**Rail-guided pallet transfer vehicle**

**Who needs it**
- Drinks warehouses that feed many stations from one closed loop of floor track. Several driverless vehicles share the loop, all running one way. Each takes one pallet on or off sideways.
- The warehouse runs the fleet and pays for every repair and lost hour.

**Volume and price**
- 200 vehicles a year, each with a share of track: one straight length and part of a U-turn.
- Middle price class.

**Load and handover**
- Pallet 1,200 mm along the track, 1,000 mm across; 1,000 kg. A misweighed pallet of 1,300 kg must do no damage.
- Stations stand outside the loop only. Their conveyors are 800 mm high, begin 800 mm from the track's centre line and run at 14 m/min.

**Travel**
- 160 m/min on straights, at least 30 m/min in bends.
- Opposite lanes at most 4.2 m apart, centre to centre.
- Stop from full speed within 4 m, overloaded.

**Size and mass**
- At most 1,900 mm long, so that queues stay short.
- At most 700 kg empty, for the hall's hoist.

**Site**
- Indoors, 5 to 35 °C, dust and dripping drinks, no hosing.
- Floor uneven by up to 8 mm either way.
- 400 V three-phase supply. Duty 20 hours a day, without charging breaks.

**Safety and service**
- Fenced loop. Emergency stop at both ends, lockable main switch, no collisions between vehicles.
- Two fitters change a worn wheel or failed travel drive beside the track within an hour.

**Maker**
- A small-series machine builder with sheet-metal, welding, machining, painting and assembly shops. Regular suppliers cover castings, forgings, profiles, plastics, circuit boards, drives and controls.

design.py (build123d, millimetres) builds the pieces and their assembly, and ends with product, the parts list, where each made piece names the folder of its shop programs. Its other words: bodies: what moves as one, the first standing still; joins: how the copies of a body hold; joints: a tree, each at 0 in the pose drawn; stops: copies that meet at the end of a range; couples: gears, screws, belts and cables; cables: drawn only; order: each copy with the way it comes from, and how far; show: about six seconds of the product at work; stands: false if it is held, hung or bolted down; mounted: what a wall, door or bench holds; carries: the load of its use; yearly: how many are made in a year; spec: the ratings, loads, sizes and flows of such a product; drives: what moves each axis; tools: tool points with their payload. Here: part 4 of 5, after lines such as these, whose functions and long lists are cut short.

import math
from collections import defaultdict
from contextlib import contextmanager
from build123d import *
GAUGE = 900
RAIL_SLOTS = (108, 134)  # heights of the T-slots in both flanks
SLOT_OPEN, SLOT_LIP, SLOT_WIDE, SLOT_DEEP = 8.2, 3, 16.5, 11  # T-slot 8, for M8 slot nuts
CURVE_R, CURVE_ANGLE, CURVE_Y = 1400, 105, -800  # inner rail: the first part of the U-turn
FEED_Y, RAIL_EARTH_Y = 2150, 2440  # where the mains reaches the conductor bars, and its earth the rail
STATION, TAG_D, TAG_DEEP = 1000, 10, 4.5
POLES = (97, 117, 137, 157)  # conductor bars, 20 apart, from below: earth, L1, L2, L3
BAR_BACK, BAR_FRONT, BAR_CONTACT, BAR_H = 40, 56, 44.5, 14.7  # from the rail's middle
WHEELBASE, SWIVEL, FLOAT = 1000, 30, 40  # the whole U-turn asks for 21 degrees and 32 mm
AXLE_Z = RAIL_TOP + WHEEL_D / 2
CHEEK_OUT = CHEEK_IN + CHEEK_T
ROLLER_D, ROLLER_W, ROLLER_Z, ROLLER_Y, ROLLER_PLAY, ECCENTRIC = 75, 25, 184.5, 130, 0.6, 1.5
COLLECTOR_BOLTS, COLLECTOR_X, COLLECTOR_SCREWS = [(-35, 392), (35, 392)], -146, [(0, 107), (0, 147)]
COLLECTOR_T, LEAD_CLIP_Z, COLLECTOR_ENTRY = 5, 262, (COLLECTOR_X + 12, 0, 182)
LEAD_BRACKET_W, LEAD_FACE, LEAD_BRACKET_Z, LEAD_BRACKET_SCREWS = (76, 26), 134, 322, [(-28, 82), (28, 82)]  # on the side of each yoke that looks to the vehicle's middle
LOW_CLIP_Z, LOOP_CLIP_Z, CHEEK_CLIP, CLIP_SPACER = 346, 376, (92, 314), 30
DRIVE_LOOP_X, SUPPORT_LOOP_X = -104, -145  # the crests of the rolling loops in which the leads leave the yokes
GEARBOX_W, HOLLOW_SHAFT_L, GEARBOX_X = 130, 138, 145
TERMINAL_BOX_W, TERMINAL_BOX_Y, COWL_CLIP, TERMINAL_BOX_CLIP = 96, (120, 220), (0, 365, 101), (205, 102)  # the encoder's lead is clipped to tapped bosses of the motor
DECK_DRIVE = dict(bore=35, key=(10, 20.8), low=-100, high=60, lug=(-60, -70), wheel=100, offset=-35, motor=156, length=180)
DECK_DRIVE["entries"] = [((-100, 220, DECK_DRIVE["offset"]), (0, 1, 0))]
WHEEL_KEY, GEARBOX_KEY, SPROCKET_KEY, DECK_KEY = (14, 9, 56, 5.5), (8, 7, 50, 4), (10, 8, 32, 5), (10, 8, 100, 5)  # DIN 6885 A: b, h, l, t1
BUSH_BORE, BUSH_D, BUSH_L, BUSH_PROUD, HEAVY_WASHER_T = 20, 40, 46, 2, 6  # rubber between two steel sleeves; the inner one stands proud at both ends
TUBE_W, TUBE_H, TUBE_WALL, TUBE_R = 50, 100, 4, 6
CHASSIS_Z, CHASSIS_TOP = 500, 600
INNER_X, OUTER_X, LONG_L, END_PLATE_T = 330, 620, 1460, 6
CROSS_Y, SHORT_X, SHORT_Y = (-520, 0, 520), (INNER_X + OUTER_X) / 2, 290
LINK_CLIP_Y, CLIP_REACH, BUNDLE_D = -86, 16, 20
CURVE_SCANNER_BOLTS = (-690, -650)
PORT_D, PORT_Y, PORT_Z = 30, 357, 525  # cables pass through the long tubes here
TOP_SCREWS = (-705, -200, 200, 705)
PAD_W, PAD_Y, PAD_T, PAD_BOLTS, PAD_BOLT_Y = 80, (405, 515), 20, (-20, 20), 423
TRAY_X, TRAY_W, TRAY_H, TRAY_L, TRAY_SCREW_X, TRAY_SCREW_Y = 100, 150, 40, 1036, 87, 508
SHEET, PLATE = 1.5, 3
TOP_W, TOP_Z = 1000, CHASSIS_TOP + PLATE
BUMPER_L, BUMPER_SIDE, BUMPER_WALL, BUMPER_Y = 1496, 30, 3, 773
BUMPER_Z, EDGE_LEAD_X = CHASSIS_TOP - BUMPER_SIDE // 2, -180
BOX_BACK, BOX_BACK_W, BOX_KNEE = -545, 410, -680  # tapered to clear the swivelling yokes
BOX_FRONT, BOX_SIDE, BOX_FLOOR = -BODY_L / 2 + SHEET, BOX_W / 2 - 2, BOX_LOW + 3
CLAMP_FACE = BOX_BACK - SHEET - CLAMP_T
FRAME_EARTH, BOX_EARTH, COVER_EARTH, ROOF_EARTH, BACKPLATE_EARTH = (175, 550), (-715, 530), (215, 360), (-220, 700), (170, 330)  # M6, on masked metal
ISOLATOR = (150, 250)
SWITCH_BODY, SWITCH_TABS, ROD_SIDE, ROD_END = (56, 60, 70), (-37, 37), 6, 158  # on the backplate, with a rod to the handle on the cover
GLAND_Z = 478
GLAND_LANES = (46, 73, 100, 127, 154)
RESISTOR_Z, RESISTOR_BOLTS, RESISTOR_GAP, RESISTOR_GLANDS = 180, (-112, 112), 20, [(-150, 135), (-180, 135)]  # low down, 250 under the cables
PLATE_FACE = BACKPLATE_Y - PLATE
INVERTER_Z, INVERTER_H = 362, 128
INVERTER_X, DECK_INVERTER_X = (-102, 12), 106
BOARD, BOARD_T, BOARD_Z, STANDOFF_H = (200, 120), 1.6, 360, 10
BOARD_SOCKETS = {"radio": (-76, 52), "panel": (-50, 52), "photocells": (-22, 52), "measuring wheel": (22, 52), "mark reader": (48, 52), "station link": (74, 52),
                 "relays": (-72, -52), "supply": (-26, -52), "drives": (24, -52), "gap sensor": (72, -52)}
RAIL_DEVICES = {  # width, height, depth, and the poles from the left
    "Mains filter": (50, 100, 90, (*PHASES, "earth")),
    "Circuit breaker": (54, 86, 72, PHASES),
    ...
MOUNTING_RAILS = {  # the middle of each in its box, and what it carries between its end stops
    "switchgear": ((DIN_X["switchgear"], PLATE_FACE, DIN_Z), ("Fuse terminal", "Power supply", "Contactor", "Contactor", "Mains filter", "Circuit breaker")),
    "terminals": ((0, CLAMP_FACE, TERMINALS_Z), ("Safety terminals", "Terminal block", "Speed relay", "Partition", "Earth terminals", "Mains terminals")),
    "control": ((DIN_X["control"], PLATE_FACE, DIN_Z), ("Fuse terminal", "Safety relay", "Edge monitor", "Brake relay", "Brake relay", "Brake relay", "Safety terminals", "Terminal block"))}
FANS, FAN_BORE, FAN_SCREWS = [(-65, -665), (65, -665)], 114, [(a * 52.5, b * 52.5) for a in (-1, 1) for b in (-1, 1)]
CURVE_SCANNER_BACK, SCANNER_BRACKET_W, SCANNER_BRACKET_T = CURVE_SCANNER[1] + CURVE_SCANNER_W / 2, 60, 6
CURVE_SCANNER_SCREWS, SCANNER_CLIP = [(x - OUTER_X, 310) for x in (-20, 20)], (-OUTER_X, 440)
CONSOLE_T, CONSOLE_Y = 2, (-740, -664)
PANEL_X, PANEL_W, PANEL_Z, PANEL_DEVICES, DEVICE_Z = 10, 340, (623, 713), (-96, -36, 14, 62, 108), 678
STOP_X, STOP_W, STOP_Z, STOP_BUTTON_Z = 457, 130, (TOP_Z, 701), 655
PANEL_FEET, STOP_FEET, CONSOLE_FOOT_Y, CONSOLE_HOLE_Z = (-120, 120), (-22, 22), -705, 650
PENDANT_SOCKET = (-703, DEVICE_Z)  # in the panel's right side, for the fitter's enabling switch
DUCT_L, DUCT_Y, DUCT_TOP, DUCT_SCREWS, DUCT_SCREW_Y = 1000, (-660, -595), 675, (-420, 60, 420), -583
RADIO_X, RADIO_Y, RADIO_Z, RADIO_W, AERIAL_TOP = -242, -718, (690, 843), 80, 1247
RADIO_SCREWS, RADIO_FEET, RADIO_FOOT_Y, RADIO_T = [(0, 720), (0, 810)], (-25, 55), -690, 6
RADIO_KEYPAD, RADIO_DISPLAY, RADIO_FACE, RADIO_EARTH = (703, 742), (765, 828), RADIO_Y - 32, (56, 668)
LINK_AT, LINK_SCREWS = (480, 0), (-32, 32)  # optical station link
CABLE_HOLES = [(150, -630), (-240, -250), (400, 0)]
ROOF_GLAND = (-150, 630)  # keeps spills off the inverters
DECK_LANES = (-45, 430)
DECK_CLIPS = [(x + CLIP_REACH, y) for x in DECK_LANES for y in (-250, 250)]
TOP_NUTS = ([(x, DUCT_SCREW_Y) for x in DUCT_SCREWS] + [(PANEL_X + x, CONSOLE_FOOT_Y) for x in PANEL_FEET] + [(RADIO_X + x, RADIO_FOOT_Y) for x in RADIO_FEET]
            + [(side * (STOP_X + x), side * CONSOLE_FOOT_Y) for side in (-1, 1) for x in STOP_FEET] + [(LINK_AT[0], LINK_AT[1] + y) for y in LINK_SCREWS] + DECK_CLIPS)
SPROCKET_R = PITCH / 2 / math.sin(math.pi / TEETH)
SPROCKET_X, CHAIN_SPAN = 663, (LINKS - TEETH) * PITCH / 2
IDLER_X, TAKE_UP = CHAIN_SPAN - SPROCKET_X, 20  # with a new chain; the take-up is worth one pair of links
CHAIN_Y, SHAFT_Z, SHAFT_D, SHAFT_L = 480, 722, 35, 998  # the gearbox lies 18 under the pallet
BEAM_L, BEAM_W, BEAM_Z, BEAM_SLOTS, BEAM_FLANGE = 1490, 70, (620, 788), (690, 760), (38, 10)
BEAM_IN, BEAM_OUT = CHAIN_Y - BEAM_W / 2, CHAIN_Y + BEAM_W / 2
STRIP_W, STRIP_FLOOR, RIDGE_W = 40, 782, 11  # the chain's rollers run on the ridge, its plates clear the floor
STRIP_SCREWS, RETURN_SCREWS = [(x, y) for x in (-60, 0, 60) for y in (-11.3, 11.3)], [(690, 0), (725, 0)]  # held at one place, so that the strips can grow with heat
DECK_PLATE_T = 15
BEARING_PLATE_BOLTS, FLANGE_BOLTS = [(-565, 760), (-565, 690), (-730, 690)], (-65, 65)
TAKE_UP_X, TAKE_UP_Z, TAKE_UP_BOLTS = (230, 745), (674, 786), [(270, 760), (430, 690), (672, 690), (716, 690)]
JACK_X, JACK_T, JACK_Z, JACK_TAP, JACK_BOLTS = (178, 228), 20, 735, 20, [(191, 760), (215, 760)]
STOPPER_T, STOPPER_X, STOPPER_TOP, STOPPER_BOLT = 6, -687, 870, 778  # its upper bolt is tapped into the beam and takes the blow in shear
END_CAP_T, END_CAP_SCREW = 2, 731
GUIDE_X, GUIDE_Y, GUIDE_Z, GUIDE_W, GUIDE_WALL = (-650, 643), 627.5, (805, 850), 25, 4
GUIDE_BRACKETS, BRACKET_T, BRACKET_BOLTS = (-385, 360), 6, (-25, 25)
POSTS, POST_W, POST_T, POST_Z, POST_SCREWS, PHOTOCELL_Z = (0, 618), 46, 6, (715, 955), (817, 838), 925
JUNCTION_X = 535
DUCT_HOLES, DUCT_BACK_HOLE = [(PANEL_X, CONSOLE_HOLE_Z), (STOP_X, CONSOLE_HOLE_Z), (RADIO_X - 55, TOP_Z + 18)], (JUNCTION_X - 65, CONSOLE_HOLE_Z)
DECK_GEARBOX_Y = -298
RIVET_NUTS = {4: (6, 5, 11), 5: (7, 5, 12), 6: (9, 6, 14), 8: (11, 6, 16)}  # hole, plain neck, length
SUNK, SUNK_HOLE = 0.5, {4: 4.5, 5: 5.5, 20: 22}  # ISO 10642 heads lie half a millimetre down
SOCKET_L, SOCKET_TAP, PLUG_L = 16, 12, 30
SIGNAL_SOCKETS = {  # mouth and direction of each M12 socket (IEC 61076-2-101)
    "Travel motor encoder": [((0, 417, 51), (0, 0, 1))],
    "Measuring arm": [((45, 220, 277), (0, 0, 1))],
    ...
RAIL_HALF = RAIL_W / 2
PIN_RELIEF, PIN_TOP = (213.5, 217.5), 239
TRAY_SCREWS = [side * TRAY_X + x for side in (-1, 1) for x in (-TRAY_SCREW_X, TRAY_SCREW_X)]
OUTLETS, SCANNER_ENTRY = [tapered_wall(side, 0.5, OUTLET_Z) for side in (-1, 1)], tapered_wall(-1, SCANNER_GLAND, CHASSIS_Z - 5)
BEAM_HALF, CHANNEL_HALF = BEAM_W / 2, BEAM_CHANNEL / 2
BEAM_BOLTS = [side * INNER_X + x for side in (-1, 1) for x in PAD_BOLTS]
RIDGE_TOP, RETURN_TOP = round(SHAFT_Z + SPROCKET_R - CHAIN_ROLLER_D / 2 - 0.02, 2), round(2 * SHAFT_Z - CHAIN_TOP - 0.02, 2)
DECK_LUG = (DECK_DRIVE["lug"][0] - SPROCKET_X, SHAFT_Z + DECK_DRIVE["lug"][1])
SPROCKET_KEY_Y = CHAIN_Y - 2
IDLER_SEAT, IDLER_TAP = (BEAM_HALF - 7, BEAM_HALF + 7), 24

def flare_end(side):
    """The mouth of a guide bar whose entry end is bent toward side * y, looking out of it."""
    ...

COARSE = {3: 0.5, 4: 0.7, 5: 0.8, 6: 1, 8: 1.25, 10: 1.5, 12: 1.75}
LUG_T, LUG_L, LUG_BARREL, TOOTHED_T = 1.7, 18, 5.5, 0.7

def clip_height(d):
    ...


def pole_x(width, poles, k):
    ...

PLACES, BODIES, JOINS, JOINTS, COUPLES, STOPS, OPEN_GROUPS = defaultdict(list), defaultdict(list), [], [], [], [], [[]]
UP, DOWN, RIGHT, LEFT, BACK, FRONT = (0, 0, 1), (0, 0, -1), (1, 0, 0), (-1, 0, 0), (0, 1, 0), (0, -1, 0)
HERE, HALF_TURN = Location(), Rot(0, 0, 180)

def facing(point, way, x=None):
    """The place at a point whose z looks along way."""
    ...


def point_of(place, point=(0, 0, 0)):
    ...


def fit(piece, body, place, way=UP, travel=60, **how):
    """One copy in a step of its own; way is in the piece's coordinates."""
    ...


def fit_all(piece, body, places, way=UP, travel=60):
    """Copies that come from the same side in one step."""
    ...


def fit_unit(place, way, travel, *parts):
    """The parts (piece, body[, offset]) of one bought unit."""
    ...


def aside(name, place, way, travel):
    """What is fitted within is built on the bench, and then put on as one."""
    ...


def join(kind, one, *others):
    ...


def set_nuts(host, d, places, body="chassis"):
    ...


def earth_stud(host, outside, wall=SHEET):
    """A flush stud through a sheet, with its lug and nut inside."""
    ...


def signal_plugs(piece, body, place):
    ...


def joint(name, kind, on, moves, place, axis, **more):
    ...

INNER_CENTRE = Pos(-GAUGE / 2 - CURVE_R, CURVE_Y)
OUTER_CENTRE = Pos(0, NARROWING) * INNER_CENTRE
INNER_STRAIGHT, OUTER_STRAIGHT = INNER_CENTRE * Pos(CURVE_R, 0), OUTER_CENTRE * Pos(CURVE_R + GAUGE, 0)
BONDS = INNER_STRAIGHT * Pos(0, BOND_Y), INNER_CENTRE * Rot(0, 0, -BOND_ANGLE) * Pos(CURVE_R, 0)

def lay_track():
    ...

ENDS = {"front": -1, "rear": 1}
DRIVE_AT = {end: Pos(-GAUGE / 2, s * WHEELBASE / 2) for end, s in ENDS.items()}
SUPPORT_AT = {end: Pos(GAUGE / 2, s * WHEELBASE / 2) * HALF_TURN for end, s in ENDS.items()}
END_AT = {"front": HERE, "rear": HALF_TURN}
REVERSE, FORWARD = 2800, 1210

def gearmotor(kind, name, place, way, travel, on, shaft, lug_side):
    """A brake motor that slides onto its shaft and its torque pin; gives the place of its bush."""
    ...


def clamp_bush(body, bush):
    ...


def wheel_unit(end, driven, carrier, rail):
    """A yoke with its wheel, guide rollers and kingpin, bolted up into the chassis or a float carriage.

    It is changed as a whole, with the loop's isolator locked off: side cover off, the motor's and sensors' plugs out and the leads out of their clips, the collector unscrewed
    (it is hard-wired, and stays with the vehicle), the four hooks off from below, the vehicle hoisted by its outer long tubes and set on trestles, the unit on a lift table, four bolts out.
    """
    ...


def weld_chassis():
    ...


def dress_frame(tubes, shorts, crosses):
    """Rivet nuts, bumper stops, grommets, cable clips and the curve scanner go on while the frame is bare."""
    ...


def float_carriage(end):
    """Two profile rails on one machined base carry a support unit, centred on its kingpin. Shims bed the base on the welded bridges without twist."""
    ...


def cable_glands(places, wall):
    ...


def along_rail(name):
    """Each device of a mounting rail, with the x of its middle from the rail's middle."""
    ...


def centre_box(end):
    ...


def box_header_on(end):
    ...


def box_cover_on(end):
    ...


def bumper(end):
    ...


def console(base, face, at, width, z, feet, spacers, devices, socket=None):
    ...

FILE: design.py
def controls():
    with aside("duct", HERE, UP, 120):
        duct = fit("Cable duct", "chassis", HERE)
        join("snap", duct, *fit_all("Duct grommet", "chassis", [facing((x, DUCT_Y[0] + SHEET, z), FRONT) for x, z in DUCT_HOLES], UP, 15))
        join("snap", duct, fit("Duct grommet", "chassis", facing((DUCT_BACK_HOLE[0], DUCT_Y[1] - SHEET, DUCT_BACK_HOLE[1]), BACK), UP, 15))
    fit_all("Screw M5x12", "chassis", [Pos(x, DUCT_SCREW_Y, TOP_Z + SHEET) for x in DUCT_SCREWS])
    heads = ("Key switch", "Green lamp", "Amber lamp", "Black button", "Reset button")
    console("Panel base", "Panel face", Pos(PANEL_X, 0), PANEL_W, PANEL_Z, PANEL_FEET, True, [(head, x, DEVICE_Z) for head, x in zip(heads, PANEL_DEVICES)], PENDANT_SOCKET)
    for at in END_AT.values():
        console("Stop box", "Stop face", at * Pos(STOP_X, 0), STOP_W, STOP_Z, STOP_FEET, False, [("Stop button", 0, STOP_BUTTON_Z)])
    at = Pos(RADIO_X, 0)
    with aside("radio", at, UP, 60):
        fit("Radio bracket", "chassis", at)
        fit("Screw M5x6", "chassis", at * facing((RADIO_EARTH[0], RADIO_Y, RADIO_EARTH[1]), FRONT))
        radio, *_ = fit_unit(at, FRONT, 60, *[(f"Radio {part}", "chassis") for part in ("modem", "keypad", "display")])
        fit_all("Screw M4x12", "chassis", [at * facing((x, RADIO_Y + RADIO_T, z), BACK) for x, z in RADIO_SCREWS])
        join("press", radio, fit("Radio plug", "chassis", at, DOWN, 15))  # held by its two lock screws
        fit("Aerial", "chassis", at * Pos(0, RADIO_Y - 16, RADIO_Z[1]))
    fit_all("Screw M5x16", "chassis", [at * Pos(x, RADIO_FOOT_Y, TOP_Z + RADIO_T) for x in RADIO_FEET])
    fit("Station link", "chassis", link := Pos(*LINK_AT, TOP_Z))
    fit_all("Screw M5x16", "chassis", [link * Pos(0, y, 3) for y in LINK_SCREWS])
    signal_plugs("Station link", "chassis", link)
    fit_all("Cable clip 4", "chassis", clips := [facing((x, y, TOP_Z), UP, BACK) for x, y in DECK_CLIPS])
    fit_all("Screw M5x12", "chassis", [clip * Pos(0, 0, 2) for clip in clips])


# ---------------------------------------------------------------- deck
def on_beam(s, inside, x, z, lift=0):
    """A place on the inner or outer flank of the front (s = -1) or rear beam, looking away from it."""
    way = -s if inside else s
    return facing((x, s * CHAIN_Y + way * (BEAM_HALF + lift), z), (0, way, 0), RIGHT)


def deck_beam(end):
    s = ENDS[end]
    at = Pos(0, s * CHAIN_Y) * END_AT[end]
    nuts = [("Slot nut M8", True, *p) for p in BEARING_PLATE_BOLTS + TAKE_UP_BOLTS + JACK_BOLTS]
    nuts += [("Slot nut M8", False, x, z) for x, z in [(STOPPER_X, BEAM_SLOTS[0])] + [(x + u, BEAM_SLOTS[1]) for x in GUIDE_BRACKETS for u in BRACKET_BOLTS]]
    nuts += [("Slot nut M6", False, x, z) for x, z in [(side * END_CAP_SCREW, z) for side in (-1, 1) for z in BEAM_SLOTS] + [(JUNCTION_X, BEAM_SLOTS[1])] * (s < 0)]
    with aside(f"{end} beam", at, UP, 60):
        fit("Deck beam", "chassis", at)
        for nut, inside, x, z in sorted(nuts, key=lambda n: abs(n[2])):
            fit(nut, "chassis", on_beam(s, inside, x, z, -SLOT_LIP), (math.copysign(1, x), 0, 0), BEAM_L / 2 - abs(x) + 30)
        fit("Return strip", "chassis", at, RIGHT, BEAM_L + 10)
        fit_all("Sunk screw M5x16", "chassis", [at * Pos(x, y, RETURN_TOP - SUNK) for x, y in RETURN_SCREWS], UP, 170)
        fit("Wear strip", "chassis", at)
        fit_all("Sunk screw M4x16", "chassis", [at * Pos(x, y, STRIP_FLOOR - SUNK) for x, y in STRIP_SCREWS])
    seats = [Pos(x, s * PAD_BOLT_Y, BEAM_Z[0] + BEAM_FLANGE[1]) for x in BEAM_BOLTS]
    fit_all("Heavy washer M12", "chassis", seats)  # they keep the heads from sinking into the aluminium
    fit_all("Screw M12x30", "chassis", [seat * Pos(0, 0, HEAVY_WASHER_T) for seat in seats])


def deck_drive():
    at, body, sprockets = facing((-SPROCKET_X, 0, SHAFT_Z), BACK, UP), "deck shaft", {}
    key_seat = SHAFT_D / 2 - DECK_KEY[3]

    def set_collar(place):
        fit("Shaft collar", body, place, DOWN, 290)
        fit("Set screw M8x10", body, place * facing((-SHAFT_D / 2 - 10, 0, 8), LEFT), UP, 25)

    with aside("deck drive", HERE, LEFT, 560):
        fit("Deck shaft", body, at)
        set_collar(at * Pos(0, 0, DECK_GEARBOX_Y + HOLLOW_SHAFT_L / 2))
        fit("Key 10x8x100", body, at * Pos(key_seat, 0, DECK_GEARBOX_Y), RIGHT, 15)
        bush = gearmotor("Deck", "deck", Pos(-SPROCKET_X, DECK_GEARBOX_Y, SHAFT_Z) * Rot(0, 0, -90), RIGHT, 270, "chassis", body, 1)
        set_collar(at * Pos(0, 0, DECK_GEARBOX_Y - HOLLOW_SHAFT_L / 2 - 16))
        for end, s in ENDS.items():
            face = on_beam(s, True, -SPROCKET_X, SHAFT_Z, DECK_PLATE_T)
            with aside(f"{end} deck bearing", face, DOWN, 130):
                plate = fit("Bearing plate", "chassis", Pos(0, s * (BEAM_IN - DECK_PLATE_T / 2)))
                if s < 0:
                    join("weld", plate, fit("Deck torque pin", "chassis", on_beam(s, True, *DECK_LUG, DECK_PLATE_T)))
                fit_unit(face, UP, 50, ("Flange bearing", "chassis"), ("Flange bearing outer ring", "chassis"), ("Flange bearing inner ring", body))
                fit_all("Screw M14x30", "chassis", [face * Pos(x, 0, 15) for x in FLANGE_BOLTS])
            fit("Key 10x8x32", body, at * Pos(key_seat, 0, s * SPROCKET_KEY_Y), RIGHT, 15)
            sprockets[end] = fit("Drive sprocket", body, hub := at * Pos(0, 0, s * CHAIN_Y), (0, 0, s), 50)
            fit("Set screw M8x12", body, hub * facing((-SHAFT_D / 2 - 12, 0, 13), LEFT), UP, 25)
        clamp_bush("chassis", bush)
    for s in ENDS.values():
        for x, z in BEARING_PLATE_BOLTS:
            fit("Screw M8x25", "chassis", on_beam(s, True, x, z, DECK_PLATE_T), UP, 27)
    joint(body, "hinge", "chassis", body, at * Pos(0, 0, -BEAM_IN + 30), BACK)
    return sprockets


def deck_strand(end, sprocket):
    s, idler = ENDS[end], f"{end} idler"
    seat = on_beam(s, True, IDLER_X, SHAFT_Z) * facing((0, 0, 0), DOWN, (0, -s, 0))
    with aside(f"{end} take-up", HERE, RIGHT, 540):
        fit("Take-up plate", "chassis", Pos(0, s * (BEAM_IN - DECK_PLATE_T / 2)))
        pin = fit("Idler pin", "chassis", seat)
        fit("Bolt M12x30", "chassis", on_beam(s, True, IDLER_X, SHAFT_Z, DECK_PLATE_T))
        wheel, _ = fit_unit(seat * Pos(0, 0, BEAM_HALF), UP, 30, ("Idler sprocket", idler), ("Idler inner ring", "chassis"))
        join("snap", fit("Circlip 20", "chassis", seat * Pos(0, 0, IDLER_SEAT[1]), UP, 15), pin)
    fit_all("Flange bolt M8x25", "chassis", [on_beam(s, True, x, z, DECK_PLATE_T) for x, z in TAKE_UP_BOLTS])
    middle = s * (BEAM_IN - JACK_T / 2)
    fit("Jack block", "chassis", Pos(0, middle), (0, -s, 0))
    fit_all("Screw M8x30", "chassis", [on_beam(s, True, x, z, JACK_T) for x, z in JACK_BOLTS])
    fit("Nut M8", "chassis", facing((JACK_X[0], middle, JACK_Z), LEFT, UP), UP, 20)
    fit("Jack screw M8x80", "chassis", facing((TAKE_UP_X[0] - 80, middle, JACK_Z), LEFT), UP, 90)
    chain = fit("Chain", "chassis", Pos(IDLER_X - CHAIN_SPAN / 2, s * CHAIN_Y, SHAFT_Z) * Rot(90, 0, 0), None, in_place="threaded")  # closed by its joining link
    joint(idler, "hinge", "chassis", idler, seat * Pos(0, 0, BEAM_HALF), BACK)
    COUPLES.append({"follows": idler, "drive": "deck shaft", "between": [wheel, sprocket], "belt": chain})


def deck_fittings(end):
    s, level = ENDS[end], sum(BEAM_SLOTS) / 2
    for side in (-1, 1):
        fit("Beam end cap", "chassis", facing((0, s * CHAIN_Y, level), (0, 0, -s * side), (side, 0, 0)), RIGHT, 50)
        fit_all("Screw M6x12", "chassis", [on_beam(s, False, side * END_CAP_SCREW, z, END_CAP_T) for z in BEAM_SLOTS], UP, 20)
    fit("Pallet stopper", "chassis", Pos(0, s * (BEAM_OUT + STOPPER_T / 2)), (0, s, 0))
    fit("Bolt M10x20", "chassis", on_beam(s, False, STOPPER_X, STOPPER_BOLT, STOPPER_T))
    fit("Bolt M8x16", "chassis", on_beam(s, False, STOPPER_X, BEAM_SLOTS[0], STOPPER_T))
    if s < 0:
        fit("Sensor junction", "chassis", on_beam(s, False, JUNCTION_X, BEAM_SLOTS[1]))
        fit("Screw M6x25", "chassis", on_beam(s, False, JUNCTION_X, BEAM_SLOTS[1], 18))
    with aside(f"{end} guide", HERE, UP, 200):
        bar = fit("Guide bar" if s < 0 else "Rear guide bar", "chassis", at := Pos(0, s * GUIDE_Y))
        join("press", bar, *[fit("Guide plug", "chassis", at * mouth, UP, 20) for mouth in (facing((GUIDE_X[0], 0, sum(GUIDE_Z) / 2), LEFT, BACK), Location(flare_end(s)))])
        set_nuts(bar, 8, [facing((x, s * GUIDE_Y, GUIDE_Z[0]), DOWN) for x in GUIDE_BRACKETS])
        for x in GUIDE_BRACKETS:
            fit("Guide spacer", "chassis", Pos(x, s * GUIDE_Y, BEAM_Z[1]), DOWN)
            fit("Guide bracket", "chassis", Pos(x, s * CHAIN_Y) * END_AT[end], DOWN)
            fit("Flange bolt M8x40", "chassis", facing((x, s * GUIDE_Y, BEAM_Z[1] - BRACKET_T), DOWN))
        flank = s * (GUIDE_Y + GUIDE_W / 2)
        set_nuts(bar, 6, [facing((x, flank, z), (0, s, 0)) for x in POSTS for z in POST_SCREWS])
        for x in POSTS:
            fit("Sensor post", "chassis", Pos(x, flank + s * POST_T / 2), (0, s, 0))
            fit_all("Screw M6x20", "chassis", [facing((x, flank + s * POST_T, z), (0, s, 0)) for z in POST_SCREWS])
            fit("Photocell", "chassis", facing((x, flank, PHOTOCELL_Z), (0, -s, 0), RIGHT))
            fit_all("Screw M4x12", "chassis", [facing((x + u, flank + s * POST_T, PHOTOCELL_Z), (0, s, 0)) for u in (-13, 13)])
    fit_all("Screw M8x16", "chassis", [on_beam(s, False, x + u, BEAM_SLOTS[1], BRACKET_T) for x in GUIDE_BRACKETS for u in BRACKET_BOLTS], UP, 20)


# ---------------------------------------------------------------- the whole
INNER_RAIL, OUTER_RAIL = lay_track()
joint("travel", "slide", "track", "rear drive yoke", DRIVE_AT["rear"] * Pos(0, 0, ROLLER_Z), FRONT, range=[-REVERSE, FORWARD], comes_out=True)
with aside("vehicle", HERE, BACK, 2700):
    dress_frame(*weld_chassis())
    for end in ENDS:
        float_carriage(end)
    for end in ("rear", "front"):
        wheel_unit(end, True, "chassis", INNER_RAIL)
    for end in ENDS:
        wheel_unit(end, False, f"{end} float", OUTER_RAIL)
    fit_all("Cable tray", "chassis", [Pos(x, 0) for x in (-TRAY_X, TRAY_X)], DOWN, 200)
    fit_all("Screw M6x16", "chassis", [facing((x, y, CHASSIS_Z - SHEET), DOWN) for x in TRAY_SCREWS for y in (-TRAY_SCREW_Y, TRAY_SCREW_Y)])
    for end in ENDS:
        centre_box(end)
    TOP_PLATE = fit("Top plate", "chassis", HERE)
    fit_all("Screw M6x16", "chassis", [Pos(x, y, TOP_Z) for x in (-INNER_X, INNER_X) for y in TOP_SCREWS])
    set_nuts(TOP_PLATE, 5, [Pos(x, y, TOP_Z) for x, y in TOP_NUTS])
    cable_glands([Pos(*ROOF_GLAND, TOP_Z)], PLATE)
    earth_stud(TOP_PLATE, facing((*ROOF_EARTH, TOP_Z), DOWN, RIGHT), PLATE)
    join("snap", TOP_PLATE, *fit_all("Plate grommet", "chassis", [Pos(x, y, CHASSIS_TOP) for x, y in CABLE_HOLES], UP, 15))
    for end in ENDS:
        deck_beam(end)
    for end, sprocket in deck_drive().items():
        deck_strand(end, sprocket)
    controls()
    for end in ENDS:
        deck_fittings(end)
        box_header_on(end)
        bumper(end)
        box_cover_on(end)
    for at in END_AT.values():
        with aside(f"side cover {len(PLACES['Side cover']) + 1}", at, RIGHT, 420):
            join("weld", fit("Side cover", "chassis", at), fit("Side cover rib", "chassis", at, DOWN), fit("Side cover top", "chassis", at))  # stitched and ground flush
        fit_all("Screw M6x16", "chassis", [at * Pos(OUTER_X, y, CHASSIS_TOP + SHEET) for y in TOP_SCREWS], UP, 20)


def off_rail(p, centre, radius):
    c = centre.position
    return p.X - c.X - radius if p.Y >= c.Y else math.hypot(p.X - c.X, p.Y - c.Y) - radius


def steered(kingpin, centre, radius):
    """The value u and the yoke's heading at which both roller pairs of the yoke at kingpin(u) sit on the rail."""
    def miss(u, heading):
        return [off_rail(kingpin(u) + Vector(0, side * ROLLER_Y).rotate(Axis.Z, heading), centre, radius) for side in (-1, 1)]

    u = heading = 0
    for _ in range(12):
        (a, b), (au, bu), (ah, bh) = miss(u, heading), miss(u + 0.01, heading), miss(u, heading + 0.01)
        det = (au - a) * (bh - b) - (ah - a) * (bu - b)
        u, heading = u - 0.01 * (a * (bh - b) - b * (ah - a)) / det, heading - 0.01 * (b * (au - a) - a * (bu - b)) / det
    return u, heading


def into_curve(travel):
    """What the rails make of the swivels and floats while the vehicle noses into the curve."""
    rear = Vector(-GAUGE / 2, WHEELBASE / 2 - travel)
    yaw, heading = steered(lambda u: rear + Vector(0, -WHEELBASE).rotate(Axis.Z, u), INNER_CENTRE, CURVE_R)
    move = {"travel": travel, "rear drive swivel": yaw, "front drive swivel": heading - yaw}
    for end, s in ENDS.items():
        slide, heading = steered(lambda u: rear + Vector(GAUGE + u, (s - 1) * WHEELBASE / 2).rotate(Axis.Z, yaw), OUTER_CENTRE, CURVE_R + GAUGE)
        move |= {f"{end} float": slide, f"{end} support swivel": heading - yaw}
    return {name: round(value, 3) for name, value in move.items()}


TRANSFER = round(math.degrees(1500 / SPROCKET_R))  # the shaft's turn for one pallet
SHOW = [{"move": {"travel": -STATION}, "seconds": 1.2}, {"move": {"deck shaft": -TRANSFER}, "seconds": 1.5}, {"move": {"travel": 90}, "seconds": 1, "steady": True},
        *[{"move": into_curve(travel), "seconds": 0.06, "steady": True} for travel in range(120, FORWARD - 30, 30)],
        {"move": {"deck shaft": 0}, "seconds": 1.2}]


# ================================================================ wiring
# Supply rails
#   The loop's cabinet stands outside the fence and is left out: lockable isolator, two contactors under the gates' interlocks, reset button, service key and the radio's base station
#   400 V 3~ and earth, 16 A: that cabinet > feed box with 25 A fuses > conductor bars and their joint > two hard-wired collectors in parallel > shrouded mains terminals > main switch > breaker
#     > filter > two contactors in series > inverters. No plug lies ahead of the main switch. Earth terminals and a partition part the mains terminals from all that carries 24 V
#   earth: feed box > inner rail and across its joint, and lowest bar > collectors > earth poles of the mains terminals > their mounting rail > earth terminals
#     > frame, power box, its cover, top plate, backplate and filter; inverters and motors by their cables' cores
#   24 V 10 A: power supply, fed after the filter > terminal blocks of both boxes, over the control link;  5 V 0.5 A: converter on the control board
#   24 V 2 A, twice: the power box's fuse terminal > fans, and the travel inverters' back-up inputs, which keep the encoders live while the contactors are open;  the control box's > curve scanner
# Drivers and inputs
#   travel motors, 3.5 A and 7 A peak each: one travel inverter each (9.6 A peak), which share the brake resistor over their DC link; 4 x 1.5 mm2 and two brake cores, through a rolling loop at the kingpin
#   deck motor, 1.9 A and 3.8 A peak: deck inverter (5.2 A peak); 4 x 1.5 mm2 and two brake cores, through the top plate
#   brakes, 24 V 1.3 A each: three brake relays, switched by the board and fed through the safety relay; control link, then two cores of each motor cable
#     a varistor across each coil, in the motor's terminal box, keeps the relay's contact from arcing
#   motor encoders: their inverters, and from there the speed relay;  inverters, gap sensor, mark reader and station link: one RS-485 line of the board;  radio: its other line;  fans: always on
#   measuring wheel, key and buttons: board inputs;  lamps: board outputs;  curve scanner: safety relay, at whose plug the fused 24 V joins its lead
#   position: the number of the last tag, plus the measuring wheel's count, which the board checks against the inverters'; after a power cut the vehicle creeps to the next tag
# Stop circuit, two channels throughout; the signals of the rear come over the safety link
#   safety relay, inputs: both stop buttons, both scanners, both bumper edges through their monitor, the brake resistor's thermostat, the speed relay, the radio's run permit, the key and the pendant
#   outputs: both contactors, the brakes' supply, and each scanner's choice of field. It closes only if both contactors' mirror contacts show them open
#   speed relay: compares the sine and cosine encoders of the two travel motors. "Slow" is on up to 38 m/min (curves are taken at 35) and "creep" up to 10; both drop if a lead breaks or the two disagree
#   the brakes alone give 2,280 N: with 0.1 s to respond, 1,900 kg stop from 160 m/min in 3.2 m, from 38 m/min in 0.23 m, and from 10 m/min in 28 mm, which the edges give
#   gap sensor: scans between the rails, 4 m ahead. That field meets the outer curve, and so stops a vehicle that has not slowed for it; only while "slow" is on does it shrink to 250 mm, clear of the rails
#   curve scanner: scans 62 above the rails, with two fields. The longer one reaches from 1.4 m on the loop's side to 0.7 m on the other, and up to 1.7 m ahead of the vehicle's middle.
#     Anywhere on the loop it sees the power box of the vehicle ahead 360 mm of travel before the bumpers would meet. The shorter one, for queues, is still to be laid out;
#     until then the relay mutes this scanner while "creep" is on, so that a queue can close up
#   running: the loop is fenced, since the chains must stay open to carry the pallet. The cabinet sends the run permit only with its gates shut and its reset pressed. With the permit the relay closes
#     by itself once power is back or a field is clear; after a stop button or an edge it waits for the cabinet's next reset
#   service: a gate that opens cuts the bars and the permit. The cabinet's service key feeds the bars again, but sends no permit. Then a relay closes only with its own vehicle's key turned, on the blue button,
#     while the enabling switch of the fitter's pendant is held and "creep" is on; the jog is 8 m/min. The pendant is a tool, and left out
# A cable of several cores is drawn to one pole of its group. The board's sockets and the control and safety terminals take coded plugs.
CABLES = []


def cable(d, *corners, finish="black rubber", at=HERE):
    """Straight runs between corners (x, y, z) on the chassis or (x, y, z, body), with bends of three diameters' radius and more.

    A corner (x, y, z, body, radius) is a slack bend, which begins on that body and ends on the chassis.
    """
    points, through = [(at * Pos(*c[:3])).position for c in corners], []
    ways = [(b - a).normalized() for a, b in zip(points, points[1:])]
    for corner, p, a, b in zip(corners, points, ways[:1] + ways, ways + ways[-1:]):
        body, slack = corner[3] if len(corner) > 3 else "chassis", len(corner) > 4
        run = (corner[4] if slack else 3.2 * d) * math.tan(math.radians(a.get_angle(b)) / 2)
        for on, q, way in ((body, p - a * run, a), ("chassis" if slack else body, p + b * run, b)) if run > 0.5 else ((body, p, a),):
            through.append([on, [round(v, 1) for v in q], [round(v, 3) + 0 for v in way]])
    CABLES.append({"d": d, "finish": finish, "through": through})


def rolling_loop(yoke, low, high):
    """A half circle from a yoke's clip up to the frame's; it rolls along as the yoke swivels and floats."""
    radius = math.dist(low, high) / 2 - 1
    return [(*low, yoke, radius), (*high, "chassis", radius)]


def by_yoke(side, end, *corners):
    """Corners about a kingpin (inboard, toward the vehicle's middle, z), as they lie in the vehicle."""
    return [(side * (GAUGE / 2 - u), ENDS[end] * (WHEELBASE / 2 - v), z) for u, v, z in corners]


def on_body(body, *corners):
    return [(*c, body) for c in corners]


def terminal(rail, device, pole, top, copy=0):
    """The upper or lower terminal of a device's pole, in its box's frame."""
    (x, y, z), _ = MOUNTING_RAILS[rail]
    width, high, deep, poles = RAIL_DEVICES[device]
    middle = [u for name, u in along_rail(rail) if name == device][copy]
    return x + middle + pole_x(width, poles, poles.index(pole)), y - 0.7 * deep, z + (high / 2 - 6) * (1 if top else -1)


def socket(name):
    """The last two corners of a cable that ends in one of the board's sockets."""
    x, z = BOARD_SOCKETS[name]
    return [(x, PLATE_FACE - STANDOFF_H - BOARD_T - 4, BOARD_Z + z + math.copysign(reach, z)) for reach in (34, 8)]


def plug_tail(piece, place, k=0):
    mouth, way = SIGNAL_SOCKETS[piece][k]
    return tuple(point_of(place * facing(mouth, way), (0, 0, PLUG_L)))


def turned(*corners):
    """Corners in the rear box's frame, as they lie in the vehicle."""
    return [(-x, -y, z) for x, y, z in corners]


def from_tray(end, x, y, z, descent=100):
    """Down from (x, y, z) into a tray, and along it toward a box's gland."""
    return [(x, y, z), (x, y + ENDS[end] * descent, GLAND_Z)]


def into(target, depth):
    """In front of the devices, and back into a terminal."""
    return [(target[0], depth, target[2]), target]


def up_to(x, depth, target):
    """From the power box's gland at x, up to the top row of its terminals."""
    return turned((x, depth, GLAND_Z), *into(target, depth))


UNDER_TUBE, ON_RIM, TRAY_RIM = CHASSIS_Z - clip_height(6), CHASSIS_Z + 3.5, TRAY_X + TRAY_SCREW_X + 30
INVERTER_TOP, INVERTER_TERMINALS = INVERTER_Z + INVERTER_H / 2, INVERTER_Z - INVERTER_H / 2 + 11
POWER, SIGNAL, SAFETY, EARTH, CONTROL = "#e07818 rubber", "grey rubber", "#e0c020 rubber", "#7ab020 rubber", "#3050b0 rubber"
POWER_TAIL = SOCKET_L + PLUG_L


def wire_drives():
    for k, z in enumerate(POLES):
        y = FEED_Y + 24 * k - 36
        cable(6, *on_body("track", (-BAR_BACK, y, z), (5 - BAR_BACK, y, z - 25), (5 - BAR_BACK, y, 52)), at=INNER_STRAIGHT)
    for end, s in ENDS.items():
        yoke, rear = f"{end} drive yoke", end == "rear"
        inverter = INVERTER_X[rear]
        low, high, port = LOOP_CLIP_Z + BUNDLE_D, PORT_Z, WHEELBASE / 2 - PORT_Y
        middle, pitch = LEAD_FACE + clip_height(BUNDLE_D), BUNDLE_D / 4

        def loop(v, z):
            """The lead's place in the bundle, from the yoke's clip to the far side of the long tube."""
            below, above = by_yoke(-1, end, (DRIVE_LOOP_X + z, middle + v, low + z), (DRIVE_LOOP_X + z, port + v, high - z))
            return [*rolling_loop(yoke, below, above), (TUBE_W - INNER_X, *above[1:])]

        lane, y = -GLAND_LANES[3 + rear], s * (PORT_Y + pitch)  # collector
        (x, _, top), u, cheek = COLLECTOR_ENTRY, COLLECTOR_X + clip_height(10), -CHEEK_OUT - CLIP_SPACER - clip_height(10)
        v, z = middle - pitch, LOW_CLIP_Z - CLIP_REACH
        lead = by_yoke(-1, end, (x, 0, top), (x, 0, top + 26), (u, 0, LEAD_CLIP_Z - 11), (u, 0, z), (cheek, 45, z), (cheek, v, z), (41, v, z), (41, v, low))
        cable(10, *on_body(yoke, *lead), *loop(-pitch, 0), (-TRAY_RIM, y, ON_RIM + 10), *from_tray("rear", lane, y, ON_RIM + 10),
              *up_to(-lane, -655 + 20 * rear, terminal("terminals", "Mains terminals", f"{end} L2", True)))
        lane, box = -GLAND_LANES[rear], GEARBOX_X - TERMINAL_BOX_W / 2  # motor and brake
        cable(10, *on_body(yoke, *by_yoke(-1, end, (box - POWER_TAIL, middle + pitch, low))), *loop(pitch, 0), *from_tray("rear", lane, s * (PORT_Y - pitch), high),
              *turned((-lane, -660 - 30 * (not rear), GLAND_Z), *[(inverter + 20, -660 - 30 * (not rear), z) for z in (GLAND_Z - 10, INVERTER_TOP)][rear:]), finish=POWER)
        lane, valley = GLAND_LANES[not rear], 6.7  # encoder; it lies in the valley between the other two
        plug = plug_tail("Travel motor encoder", DRIVE_AT[end] * Pos(GEARBOX_X, 0, AXLE_Z) * END_AT[end])
        cowl, u, z = AXLE_Z + COWL_CLIP[2] + clip_height(6), box - clip_height(6), AXLE_Z + TERMINAL_BOX_CLIP[1] + CLIP_REACH
        lead = by_yoke(-1, end, *[(GEARBOX_X - CLIP_REACH, COWL_CLIP[1] + k, cowl) for k in (20, -65)], (u, TERMINAL_BOX_Y[1] + 15, z), (u, middle, z), (45, middle, z), (16, middle, low + valley))
        cable(6, *on_body(yoke, plug, (*plug[:2], cowl), *lead), *loop(0, valley), (-TRAY_RIM - 20, s * PORT_Y, ON_RIM), *from_tray("rear", lane, s * PORT_Y, ON_RIM),
              *turned((-lane, -630, GLAND_Z), (inverter - 30 * rear + 29 * (not rear), -630, INVERTER_TOP)), finish=SIGNAL)
    lane, (x, y), z = -GLAND_LANES[2], CABLE_HOLES[1], SHAFT_Z + DECK_DRIVE["offset"]
    cable(10, (220 + POWER_TAIL - SPROCKET_X, DECK_GEARBOX_Y + 100, z), (x, DECK_GEARBOX_Y + 100, z), (x, y, 655), (x, y, 570), (lane, y, 570), (lane, y + 170, GLAND_Z),
          *turned((-lane, -660, GLAND_Z), (-lane, -660, INVERTER_TOP)), finish=POWER)

def wire_sensors():
    for end, piece, place, lane, name in (("rear", "Measuring arm", SUPPORT_AT["rear"], GLAND_LANES[0], "measuring wheel"), ("front", "Mark reader", SUPPORT_AT["front"] * HALF_TURN, GLAND_LANES[1], "mark reader")):
        yoke, plug, y, over = f"{end} support yoke", plug_tail(piece, place), ENDS[end] * (SHORT_Y + CLIP_REACH), ON_RIM + 7
        bend, low = by_yoke(1, end, *[(u, LEAD_FACE + clip_height(6), LOOP_CLIP_Z + CLIP_REACH) for u in (45, SUPPORT_LOOP_X)])
        cable(6, *on_body(yoke, plug, (*plug[:2], plug[2] + 25), bend), *rolling_loop(yoke, low, (low[0], y, UNDER_TUBE)), (INNER_X - TUBE_W, y, UNDER_TUBE), (TRAY_RIM, y, ON_RIM),
              (TRAY_X + TRAY_W / 2, y, ON_RIM), (TRAY_X + 30, y, over), (lane, y, over), *from_tray("front", lane, y - 80, over), (lane, socket(name)[0][1], GLAND_Z), *socket(name), finish=SIGNAL)
    (x, y), lane, plug, clip = CABLE_HOLES[2], GLAND_LANES[4], plug_tail("Station link", Pos(*LINK_AT, TOP_Z)), LINK_CLIP_Y + CLIP_REACH
    cable(6, plug, (x, y, plug[2]), (x, y, UNDER_TUBE), (x, clip, UNDER_TUBE), (INNER_X - TUBE_W, clip, UNDER_TUBE), (TRAY_RIM, clip, ON_RIM), *from_tray("front", lane, clip, ON_RIM),
          (lane, -640, GLAND_Z), *socket("station link"), finish=SIGNAL)
    (x, y, z), face, clip = plug_tail("Curve scanner", HERE), CURVE_SCANNER_BACK - clip_height(6), CURVE_SCANNER_BOLTS[1] + CLIP_REACH
    cable(6, (x, y, z), (x, y, z + 8), (x, face, SCANNER_CLIP[1] - 12), (x, face, 475), (-INNER_X - TUBE_W, clip, UNDER_TUBE), *[tuple(SCANNER_ENTRY.from_local_coords((0, 0, k))) for k in (32, -30)],
          *into(terminal("control", "Safety relay", "curve scanner", True), -680), finish=SAFETY)
    (x, y, z), target = plug_tail("Gap sensor", HERE), terminal("control", "Safety relay", "gap sensor", False)
    cable(5, (x, y, z), (target[0] + 22, y, z), *into(target, y), finish=SAFETY)
    x, y, z = plug_tail("Gap sensor", HERE, 1)
    cable(5, (x, y, z), (x + 30, y, z), (x + 30, -640, 262), *socket("gap sensor"), finish=SIGNAL)
    beside, under = BEAM_OUT + 9, TOP_Z + clip_height(4)
    for s in ENDS.values():
        for k, x in enumerate(POSTS):
            port, lane = JUNCTION_X - 12 + 8 * (2 * k + (s > 0)), x - 45
            down = [(x - 19, s * (GUIDE_Y + 3), PHOTOCELL_Z), (lane, s * (GUIDE_Y + 3), PHOTOCELL_Z), (lane, s * 650, 890), (lane, s * 650, POST_Z[0])]
            run = [(DECK_LANES[k], 560, under), (DECK_LANES[k], -beside - 12 * (1 - k), under)] if s > 0 else [(lane, -beside - 26, 690)]
            cable(4, *down, *run, (port, -beside - 2, 690 if s < 0 else under + 40 * k), (port, -beside, BEAM_SLOTS[1] - 12))
    (x, y), hole = CABLE_HOLES[0], DUCT_BACK_HOLE[0]
    cable(6, (JUNCTION_X - 20, -beside, BEAM_SLOTS[1]), (hole, -beside, BEAM_SLOTS[1]), (hole, -550, CONSOLE_HOLE_Z), (hole, y + 7, CONSOLE_HOLE_Z), (x + 6, y + 7, CONSOLE_HOLE_Z),
          (x + 6, y + 7, 540), (BOARD_SOCKETS["photocells"][0], y + 7, 510), *socket("photocells"))


def wire_controls():
    x, y = CABLE_HOLES[0]
    blocks, back = [PANEL_X + u for u in PANEL_DEVICES], CONSOLE_Y[0] + 52
    for a, b in zip(blocks, blocks[1:]):
        cable(4, (a + 15, back - 15, DEVICE_Z), (b - 15, back - 15, DEVICE_Z))
    cable(6, (blocks[2] - 11, back, DEVICE_Z - 18), (PANEL_X - 2.8, back + 14, CONSOLE_HOLE_Z), (PANEL_X - 2.8, y + 5, CONSOLE_HOLE_Z), (x - 7, y + 5, CONSOLE_HOLE_Z), (x - 7, y + 5, 560),
          (BOARD_SOCKETS["panel"][0], y + 5, 540), *socket("panel"))
    hole, floor, sill = DUCT_HOLES[2][0], TOP_Z + 9, DUCT_HOLES[2][1]
    for d, out, side, (u, v), way_on in ((6, 19, -2.5, (-5, -6), [(x - 5, y - 6, 575), (BOARD_SOCKETS["radio"][0], y - 6, 570), *socket("radio")]),  # data, and the run permit
                                         (4, 13, 3.5, (-7.5, -11.3), [(x - 7.5, y - 11.3, 582), (-110, -690, 540), *into(terminal("control", "Safety relay", "permit", True), -690)])):
        plug = (RADIO_X, RADIO_Y - out)
        cable(d, (*plug, RADIO_Z[0] - 55), (*plug, floor), (hole + side, plug[1], floor), (hole + side, -690, sill), (hole + side, y + v, sill), (x + u, y + v, TOP_Z + 24), *way_on)
    cable(5, (STOP_X, back, CONSOLE_HOLE_Z), (STOP_X, y - 6, CONSOLE_HOLE_Z), (x + 6, y - 6, CONSOLE_HOLE_Z), (x + 6, y - 6, 560), (-145, -720, 500),
          *into(terminal("control", "Safety relay", "front stop", True), -720), finish=SAFETY)
    jumper("front", 3, (blocks[0], back, DEVICE_Z + 12), (blocks[4], back, DEVICE_Z + 12), back + 13, SAFETY)  # the cores of key and pendant join the blue button's lead
    cable(4, (PANEL_X + PANEL_W / 2 - 8, *PENDANT_SOCKET), (blocks[4] + 15, *PENDANT_SOCKET), finish=SAFETY)
    cable(5, (blocks[4], back - 10, DEVICE_Z - 20), (blocks[4], back - 10, 640), (PANEL_X + 3.2, back - 10, CONSOLE_HOLE_Z), (PANEL_X + 3.2, y - 12, CONSOLE_HOLE_Z), (x, y - 12, CONSOLE_HOLE_Z),
          (x, y - 12, 540), (-135, -700, 490), *into(terminal("control", "Safety relay", "panel", True), -700), finish=SAFETY)
    cable(5, (STOP_X, back, CONSOLE_HOLE_Z), (STOP_X, y, CONSOLE_HOLE_Z), (x, y, CONSOLE_HOLE_Z), (x, y, 560), (x, -705, 560),
          *into(terminal("terminals", "Safety terminals", "stop B 1", True), -705), finish=SAFETY, at=HALF_TURN)
    for end, target in (("front", terminal("control", "Edge monitor", "front edge", True)), ("rear", terminal("terminals", "Safety terminals", "edge 2", False))):
        cable(5, (EDGE_LEAD_X, -BUMPER_Y - BUMPER_SIDE / 2, BUMPER_Z), (EDGE_LEAD_X, -728, BUMPER_Z), *into(target, -728), finish=SAFETY, at=END_AT[end])
    for lane, depth, block_name, pole, finish in ((GLAND_LANES[2], -652, "Terminal block", "bus 0 V", SIGNAL), (GLAND_LANES[3], -632, "Safety terminals", "feedback 2", SAFETY)):  # control link and safety link
        cable(10, *into(terminal("control", block_name, pole, True), depth - 45)[::-1], (lane, depth - 45, GLAND_Z), *up_to(-lane, depth, terminal("terminals", block_name, pole, True)), finish=finish)


def jumper(end, d, a, b, depth, finish=CONTROL):
    cable(d, *into(a, depth)[::-1], *into(b, depth), finish=finish, at=END_AT[end])


def wire_power_box():
    def gear(*which):
        return terminal("switchgear", *which)

    def blocks(name, pole):
        return terminal("terminals", name, pole, False)

    (x, z), (_, high, deep), mains = ISOLATOR, SWITCH_BODY, "black rubber"
    line, load = ((x, PLATE_FACE - 0.7 * deep, z + side * (high / 2 - 6)) for side in (1, -1))
    a = blocks("Mains terminals", "rear L3")
    cable(7, *into(a, -675)[::-1], (x + 5, -675, a[2] - 15), *into(line, -675), at=HALF_TURN)
    for a, b, depth in ((load, gear("Circuit breaker", "L2", False), -690), (gear("Circuit breaker", "L2", True), gear("Mains filter", "L2", True), -690),
                        (gear("Mains filter", "L2", False), gear("Contactor", "L2", False, 1), -680), (gear("Contactor", "L2", True, 1), gear("Contactor", "L2", True), -680),
                        (gear("Mains filter", "L1", False), gear("Power supply", "L2", False), -695)):
        jumper("rear", 5, a, b, depth, mains)
    inverters = [(x, PLATE_FACE - deep, INVERTER_TERMINALS) for x, deep in ((INVERTER_X[0], 130), (INVERTER_X[1], 130), (DECK_INVERTER_X, 110))]
    for k, (x, y, z) in enumerate(inverters):
        jumper("rear", 5, gear("Contactor", "L2", False), (x - 12, y, z), -738 + 6 * k, mains)
    jumper("rear", 4, gear("Power supply", "24 V", True), blocks("Terminal block", "24 V"), -742)
    for k in (0, 1):
        jumper("rear", 3, gear("Contactor", "coil", True, k), blocks("Safety terminals", f"coil {k + 1}"), -724)
        jumper("rear", 3, gear("Contactor", "mirror", True, k), blocks("Safety terminals", f"feedback {k + 1}"), -728)
    jumper("rear", 3, gear("Contactor", "mirror", False), gear("Contactor", "mirror", False, 1), -668)
    for pole, x in (("bus A", INVERTER_X[0] + 42), ("brake 2", INVERTER_X[1] - 40)):  # both go on from inverter to inverter, the brakes into their motors' cables
        cable(4, *into(blocks("Terminal block", pole), -608)[::-1], (x, -608, INVERTER_TOP + 25), (x, -612, INVERTER_TOP), finish=CONTROL, at=HALF_TURN)
    for a, b in zip((*INVERTER_X, DECK_INVERTER_X), (INVERTER_X[1], DECK_INVERTER_X)):
        cable(4, (a + 54, -680, INVERTER_TOP - 20), (b - (54 if b in INVERTER_X else 34), -680, INVERTER_TOP - 20), finish=CONTROL, at=HALF_TURN)
    jumper("rear", 3, gear("Power supply", "24 V", True), gear("Fuse terminal", "24 V", True), -660)
    fused, common = gear("Fuse terminal", "24 V", False), gear("Power supply", "0 V", False)
    for source, depth in ((fused, -705), (common, -695)):  # fans
        (first, _), (second, _) = FANS
        cable(3, *into(source, depth)[::-1], (first - 75, depth, 135), (first - 60, depth, 135), finish=CONTROL, at=HALF_TURN)
        cable(3, (first + 60, depth, 135), (second - 60, depth, 135), finish=CONTROL, at=HALF_TURN)
    for x, y, z in inverters[:2]:  # back-up inputs
        jumper("rear", 3, fused, (x + 24, y, z), -716)
        jumper("rear", 3, common, (x + 32, y, z), -712)
    for end, x in zip(ENDS, INVERTER_X):
        cable(4, (x, -710, INVERTER_TOP), (x, -710, INVERTER_TOP + 25), *into(blocks("Speed relay", f"{end} encoder"), -710), finish=SIGNAL, at=HALF_TURN)
    jumper("rear", 4, terminal("terminals", "Speed relay", "outputs", True), terminal("terminals", "Safety terminals", "creep 1", True), -690, SAFETY)
    jumper("rear", 3, blocks("Speed relay", "24 V"), blocks("Terminal block", "0 V"), -672)
    cable(6, (INVERTER_X[0] + 54, -660, INVERTER_TOP - 40), (INVERTER_X[1] - 54, -660, INVERTER_TOP - 40), at=HALF_TURN)  # DC link
    (x, z), y = RESISTOR_GLANDS[0], BOX_BACK + RESISTOR_GAP + 22
    cable(6, (-100, y, RESISTOR_Z), (x, y, RESISTOR_Z), (x, y, z), (x, -732, z), *into((INVERTER_X[0] - 38, *inverters[0][1:]), -732), at=HALF_TURN)
    (x, z), a = RESISTOR_GLANDS[1], blocks("Safety terminals", "thermostat 1")
    cable(5, (-100, y, RESISTOR_Z + 15), (x, y, RESISTOR_Z + 15), (x, y, z), (x, -606, z), (x, -606, 470), *into(a, -606), finish=SAFETY, at=HALF_TURN)


def wire_control_box():
    def gear(*which):
        return terminal("control", *which)

    for name, a, depth in (("supply", gear("Terminal block", "24 V", True), -630), ("drives", gear("Terminal block", "bus A", True), -640),
                           *[("relays", gear("Brake relay", "coil", True, k), -660) for k in range(3)], ("relays", gear("Safety relay", "coils", True), -690)):
        cable(3, *into(a, depth)[::-1], (BOARD_SOCKETS[name][0], depth, 272), *socket(name), finish=CONTROL)
    for k, (pole, far) in enumerate((("rear stop", "stop B 1"), ("thermostat", "thermostat 1"), ("slow", "slow 1"), ("creep", "creep 1"), ("feedback", "feedback 1"), ("coils", "coil 1"))):
        jumper("front", 3, gear("Safety relay", pole, False), gear("Safety terminals", far, False), -726 + 4 * k, SAFETY)
    jumper("front", 3, gear("Edge monitor", "rear edge", False), gear("Safety terminals", "edge 1", False), -690, SAFETY)
    jumper("front", 3, gear("Edge monitor", "output", True), gear("Safety relay", "edges", True), -684, SAFETY)
    for device, depth in (("Fuse terminal", -738), ("Safety relay", -734), ("Edge monitor", -730)):
        jumper("front", 3, gear(device, "24 V", False), gear("Terminal block", "24 V", False), depth)
    jumper("front", 3, gear("Fuse terminal", "24 V", True), gear("Safety relay", "curve scanner", True), -660)
    for k in range(3):
        jumper("front", 3, gear("Safety relay", "brakes", True), gear("Brake relay", "contact", True, k), -696 - 4 * k)
        jumper("front", 3, gear("Brake relay", "contact", False, k), gear("Terminal block", f"brake {k + 1}", False), -656 + 4 * k)


def wire_earth():
    def bar(pole, top):
        return terminal("terminals", "Earth terminals", pole, top)

    def wire(*corners):
        cable(4, *corners, finish=EARTH, at=HALF_TURN)

    lift = LUG_BARREL / 2
    x, z = RAIL_HALF + TOOTHED_T + lift, RAIL_SLOTS[0] - LUG_L
    cable(4, *on_body("track", (-45, FEED_Y + 55, 52), (-45, FEED_Y + 55, 68), (-45, RAIL_EARTH_Y, 68), (x, RAIL_EARTH_Y, 68), (x, RAIL_EARTH_Y, z)), finish=EARTH, at=INNER_STRAIGHT)
    one, other = ([point_of(bond, p) for p in ((x, 0, z), (x, 0, z - 14), (x + 28, 0, z - 14))] for bond in BONDS)
    cable(4, *on_body("track", *one, *other[::-1]), finish=EARTH)
    (x, z), y = FRAME_EARTH, CLAMP_FACE - lift
    wire(*into(bar("frame", False), -604)[::-1], (x, -604, 500), (x, y, 500), (x, y, z - LUG_L))
    (x, y), z = ROOF_EARTH, CHASSIS_TOP - lift
    wire(*into(bar("top plate", True), -y)[::-1], (-x - 70, -y, z), (-x - LUG_L, -y, z))
    x, (y, z) = BOX_SIDE - SHEET - lift, BOX_EARTH
    wire(*into(bar("box", True), y)[::-1], (230, y, 470), (x, y, 470), (x, y, z - LUG_L))
    (x, z), y = COVER_EARTH, BOX_FRONT + lift  # with slack to lay the cover aside
    wire(*into(bar("cover", True), -725)[::-1], (195, -725, 440), (195, -725, 200), (240, -670, 200), (240, -670, 450), (x, y, 450), (x, y, z + LUG_L))
    (x, z), y = BACKPLATE_EARTH, PLATE_FACE - lift
    wire(*into(bar("backplate", False), -612)[::-1], (25, -612, 455), (x, -600, 455), (x, y, 410), (x, y, z + LUG_L))
    jumper("rear", 4, bar("filter", False), terminal("switchgear", "Mains filter", "earth", True), -742, EARTH)


wire_drives()
wire_earth()
wire_sensors()
wire_controls()
wire_power_box()
wire_control_box()

# ================================================================ the pieces
STEEL, THIN, GALVANISED, SHAFTING, PROFILE = "mild steel S235", "steel DC01", "galvanised steel DX51D", "steel C45", "aluminium 6063-T6"
BEARING_STEEL = "bearing steel 100Cr6"
TREAD = "TPU"
PURPLE, DARK, BLACK, PALE = "#7d74b8 paint", "#3a443f paint", "#1c201c paint", "#a9bcbc paint"
ZINC, BLACKENED, ALUMINIUM, ANODISED = "zinc steel", "blackened steel", "aluminium", "#a4a49c anodised aluminium"
TRAVEL_MOTOR = "bevel gearbox 5.7 to 1, hollow shaft 30, with brake motor 400 V 1.5 kW 1450 rpm, brake 24 V 20 N m with varistor and hand release, and sine and cosine encoder"
DECK_MOTOR = "bevel gearbox 45 to 1, hollow shaft 35, with brake motor 400 V 0.75 kW 1450 rpm, brake 24 V 8 N m with varistor"
WHEEL_BEARING, KINGPIN_BEARING = "self-aligning ball bearing 2208-2RS, 40 x 80 x 23", "taper roller bearing 32010, 50 x 80 x 20"
FLANGE_BEARING = "oval flanged bearing unit UCFL207, shaft 35, bolts 130 apart"
ROLLER, IDLER = "polyurethane guide roller 75 x 25 with ball bearing 6204, 150 kg", "idler sprocket 12B-1, 23 teeth, with ball bearing 6204"
SLIDE = "profile rail and carriage 20, standard, 160 long, 17.8 kN"
CONDUCTOR, COLLECTOR = "insulated conductor bar, copper, 100 A", "sprung current collector, four poles, 400 V 55 A"
MEASURING, GAP_SENSOR = "measuring wheel encoder 24 V, wheel 80, on a sprung arm", "safety laser scanner 24 V, 270 degrees, 4 m, two fields chosen by a two-channel input, two safety outputs"
RADIO = "radio modem 24 V, RS-485, with a safety channel: two outputs that open when the run permit stays away"
FILTER = "fan filter 120: frame with four M4 inserts, washable mat G3 and clip-on grille"


def thread(male, d, pitch, start, end):
    return {"male": male, "d": d, "pitch": pitch, "from": list(start), "to": list(end)}


def made(material, finish, **more):
    return {"material": material, "finish": finish, **more}


def bought(name, material, finish, grams, *threads):
    return {"bought": name, "material": material, "finish": finish, "grams": grams, **({"threads": list(threads)} if threads else {})}


def circlip(size, grams):
    return bought(f"shaft circlip DIN 471 {size}", "spring steel", BLACKENED, grams)


def grommet(hole, bore, wall, grams):
    return bought(f"rubber grommet, hole {hole}, bore {bore}, for a wall of {wall}", "rubber EPDM", "black rubber", grams)


def slot_nut(d, grams, spots=(0,)):
    return bought(f"T-slot nut, slot 8, {len(spots)} x M{d}", "steel", ZINC, grams, *[thread(False, d, COARSE[d], (x, 0, 0), (x, 0, -6.4)) for x in spots])


def rivet_nut(d, grams):
    _, neck, length = RIVET_NUTS[d]
    return bought(f"blind rivet nut M{d}, small countersunk head, steel", "steel", ZINC, grams, thread(False, d, COARSE[d], (0, 0, -neck), (0, 0, -length)))


def flange_bolt(d, length, grams):
    return bought(f"serrated hex flange bolt M{d} x {length}, class 8.8, DIN 6921", "steel", ZINC, grams, thread(True, d, COARSE[d], (0, 0, -2 * COARSE[d]), (0, 0, -length)))


def socket_thread(mouth, way):
    return thread(False, 16, 1.5, mouth, Vector(mouth) - Vector(way) * SOCKET_TAP)


def signal_threads(piece):
    return [thread(True, 12, 1, mouth, Vector(mouth) - Vector(way) * 10) for mouth, way in SIGNAL_SOCKETS[piece]]


def cable_clip(d, screw, grams):
    return bought(f"rubber-lined cable clamp {d}, M{screw}", "steel and rubber", ZINC, grams)


NECK, COLLAR = thread(True, 22, 1.5, (0, 0, 0), (0, 0, -16)), thread(False, 22, 1.5, (0, 0, 0), (0, 0, 16))
PIECES = {
    "Straight rail": made(PROFILE, ANODISED),
    "Inner curve": made(PROFILE, ANODISED),
    "Outer curve": made(PROFILE, ANODISED),
    "Foot plate": made(STEEL, ZINC),
    "Rail saddle": made(STEEL, ZINC),
    "Tie bracket": made(STEEL, BLACK),
    "Fishplate": made(STEEL, BLACK),
    "Backing plate": made(STEEL, BLACK),
    "Tie": made(STEEL, BLACK),
    "Yoke crown": made(STEEL, DARK),
    "Yoke cheek": made(STEEL, DARK),
    "Roller bar": made(STEEL, DARK),
    "Kingpin": made(SHAFTING, BLACKENED),
    "Kingpin housing": made(SHAFTING, BLACKENED),
    "Wheel core": made("cast iron", "grey paint"),
    "Wheel tyre": made(TREAD, "#b5762a plastic"),
    "Drive axle": made(SHAFTING, BLACKENED),
    "Support axle": made(SHAFTING, BLACKENED),
    "Axle spacer": made(STEEL, BLACKENED),
    "End washer": made(STEEL, ZINC),
    "Bearing cartridge": made(SHAFTING, BLACKENED),
    "Locating cartridge": made(SHAFTING, BLACKENED),
    "Eccentric pin": made(SHAFTING, ZINC, threads=[thread(True, 12, 1.75, (0, ECCENTRIC, PIN_TOP), (0, ECCENTRIC, PIN_RELIEF[1]))]),
    "Anti-lift hook": made(STEEL, DARK),
    "Collector bracket": made(STEEL, ZINC),
    "Torque pin": made(STEEL, DARK),
    "Deck torque pin": made(STEEL, DARK),
    "Float plate": made(STEEL, DARK),
    "Slide base": made(STEEL, DARK),
    "Long tube": made(STEEL, DARK),
    "Tube end plate": made(STEEL, DARK),
    "Cross tube": made(STEEL, DARK),
    "Short tube": made(STEEL, DARK),
    "Kingpin plate": made(STEEL, DARK),
    "Float bridge": made(STEEL, DARK),
    "Deck pad": made(STEEL, DARK),
    "Cable tray": made(GALVANISED, ZINC),
    "Top plate": made(STEEL, DARK),
    "Bumper bar": made(STEEL, BLACK),
    "Side cover": made(THIN, PURPLE),
    "Side cover top": made(THIN, PURPLE),
    "Side cover rib": made(STEEL, PURPLE),
    "Control box": made(THIN, PURPLE),
    "Power box": made(THIN, PURPLE),
    "Control box floor": made(STEEL, PURPLE),
    "Power box floor": made(STEEL, PURPLE),
    "Control box cover": made(THIN, PURPLE),
    "Power box cover": made(THIN, PURPLE),
    "Box clamp": made(STEEL, ZINC),
    "Box header": made(THIN, PURPLE),
    "Reflector plate": made(STEEL, PURPLE),
    "Rating plate": made("aluminium 5052-H32", ALUMINIUM),
    "Control backplate": made(GALVANISED, ZINC),
    "Power backplate": made(GALVANISED, ZINC),
    "Control board": made("FR4", "green"),
    "Panel base": made(THIN, DARK),
    "Panel face": made(THIN, "#6b6c64 paint"),
    "Stop box": made(THIN, DARK),
    "Stop face": made(THIN, DARK),
    "Cable duct": made(THIN, "#26302a paint"),
    "Radio bracket": made(STEEL, DARK),
    "Deck beam": made(PROFILE, ANODISED),
    "Wear strip": made("HDPE", "#d8d6c4 plastic"),
    "Return strip": made("HDPE", "#d8d6c4 plastic"),
    "Bearing plate": made(STEEL, DARK),
    "Take-up plate": made(STEEL, DARK),
    "Jack block": made(STEEL, DARK),
    "Deck shaft": made(SHAFTING, "steel"),
    "Idler pin": made(SHAFTING, ZINC),
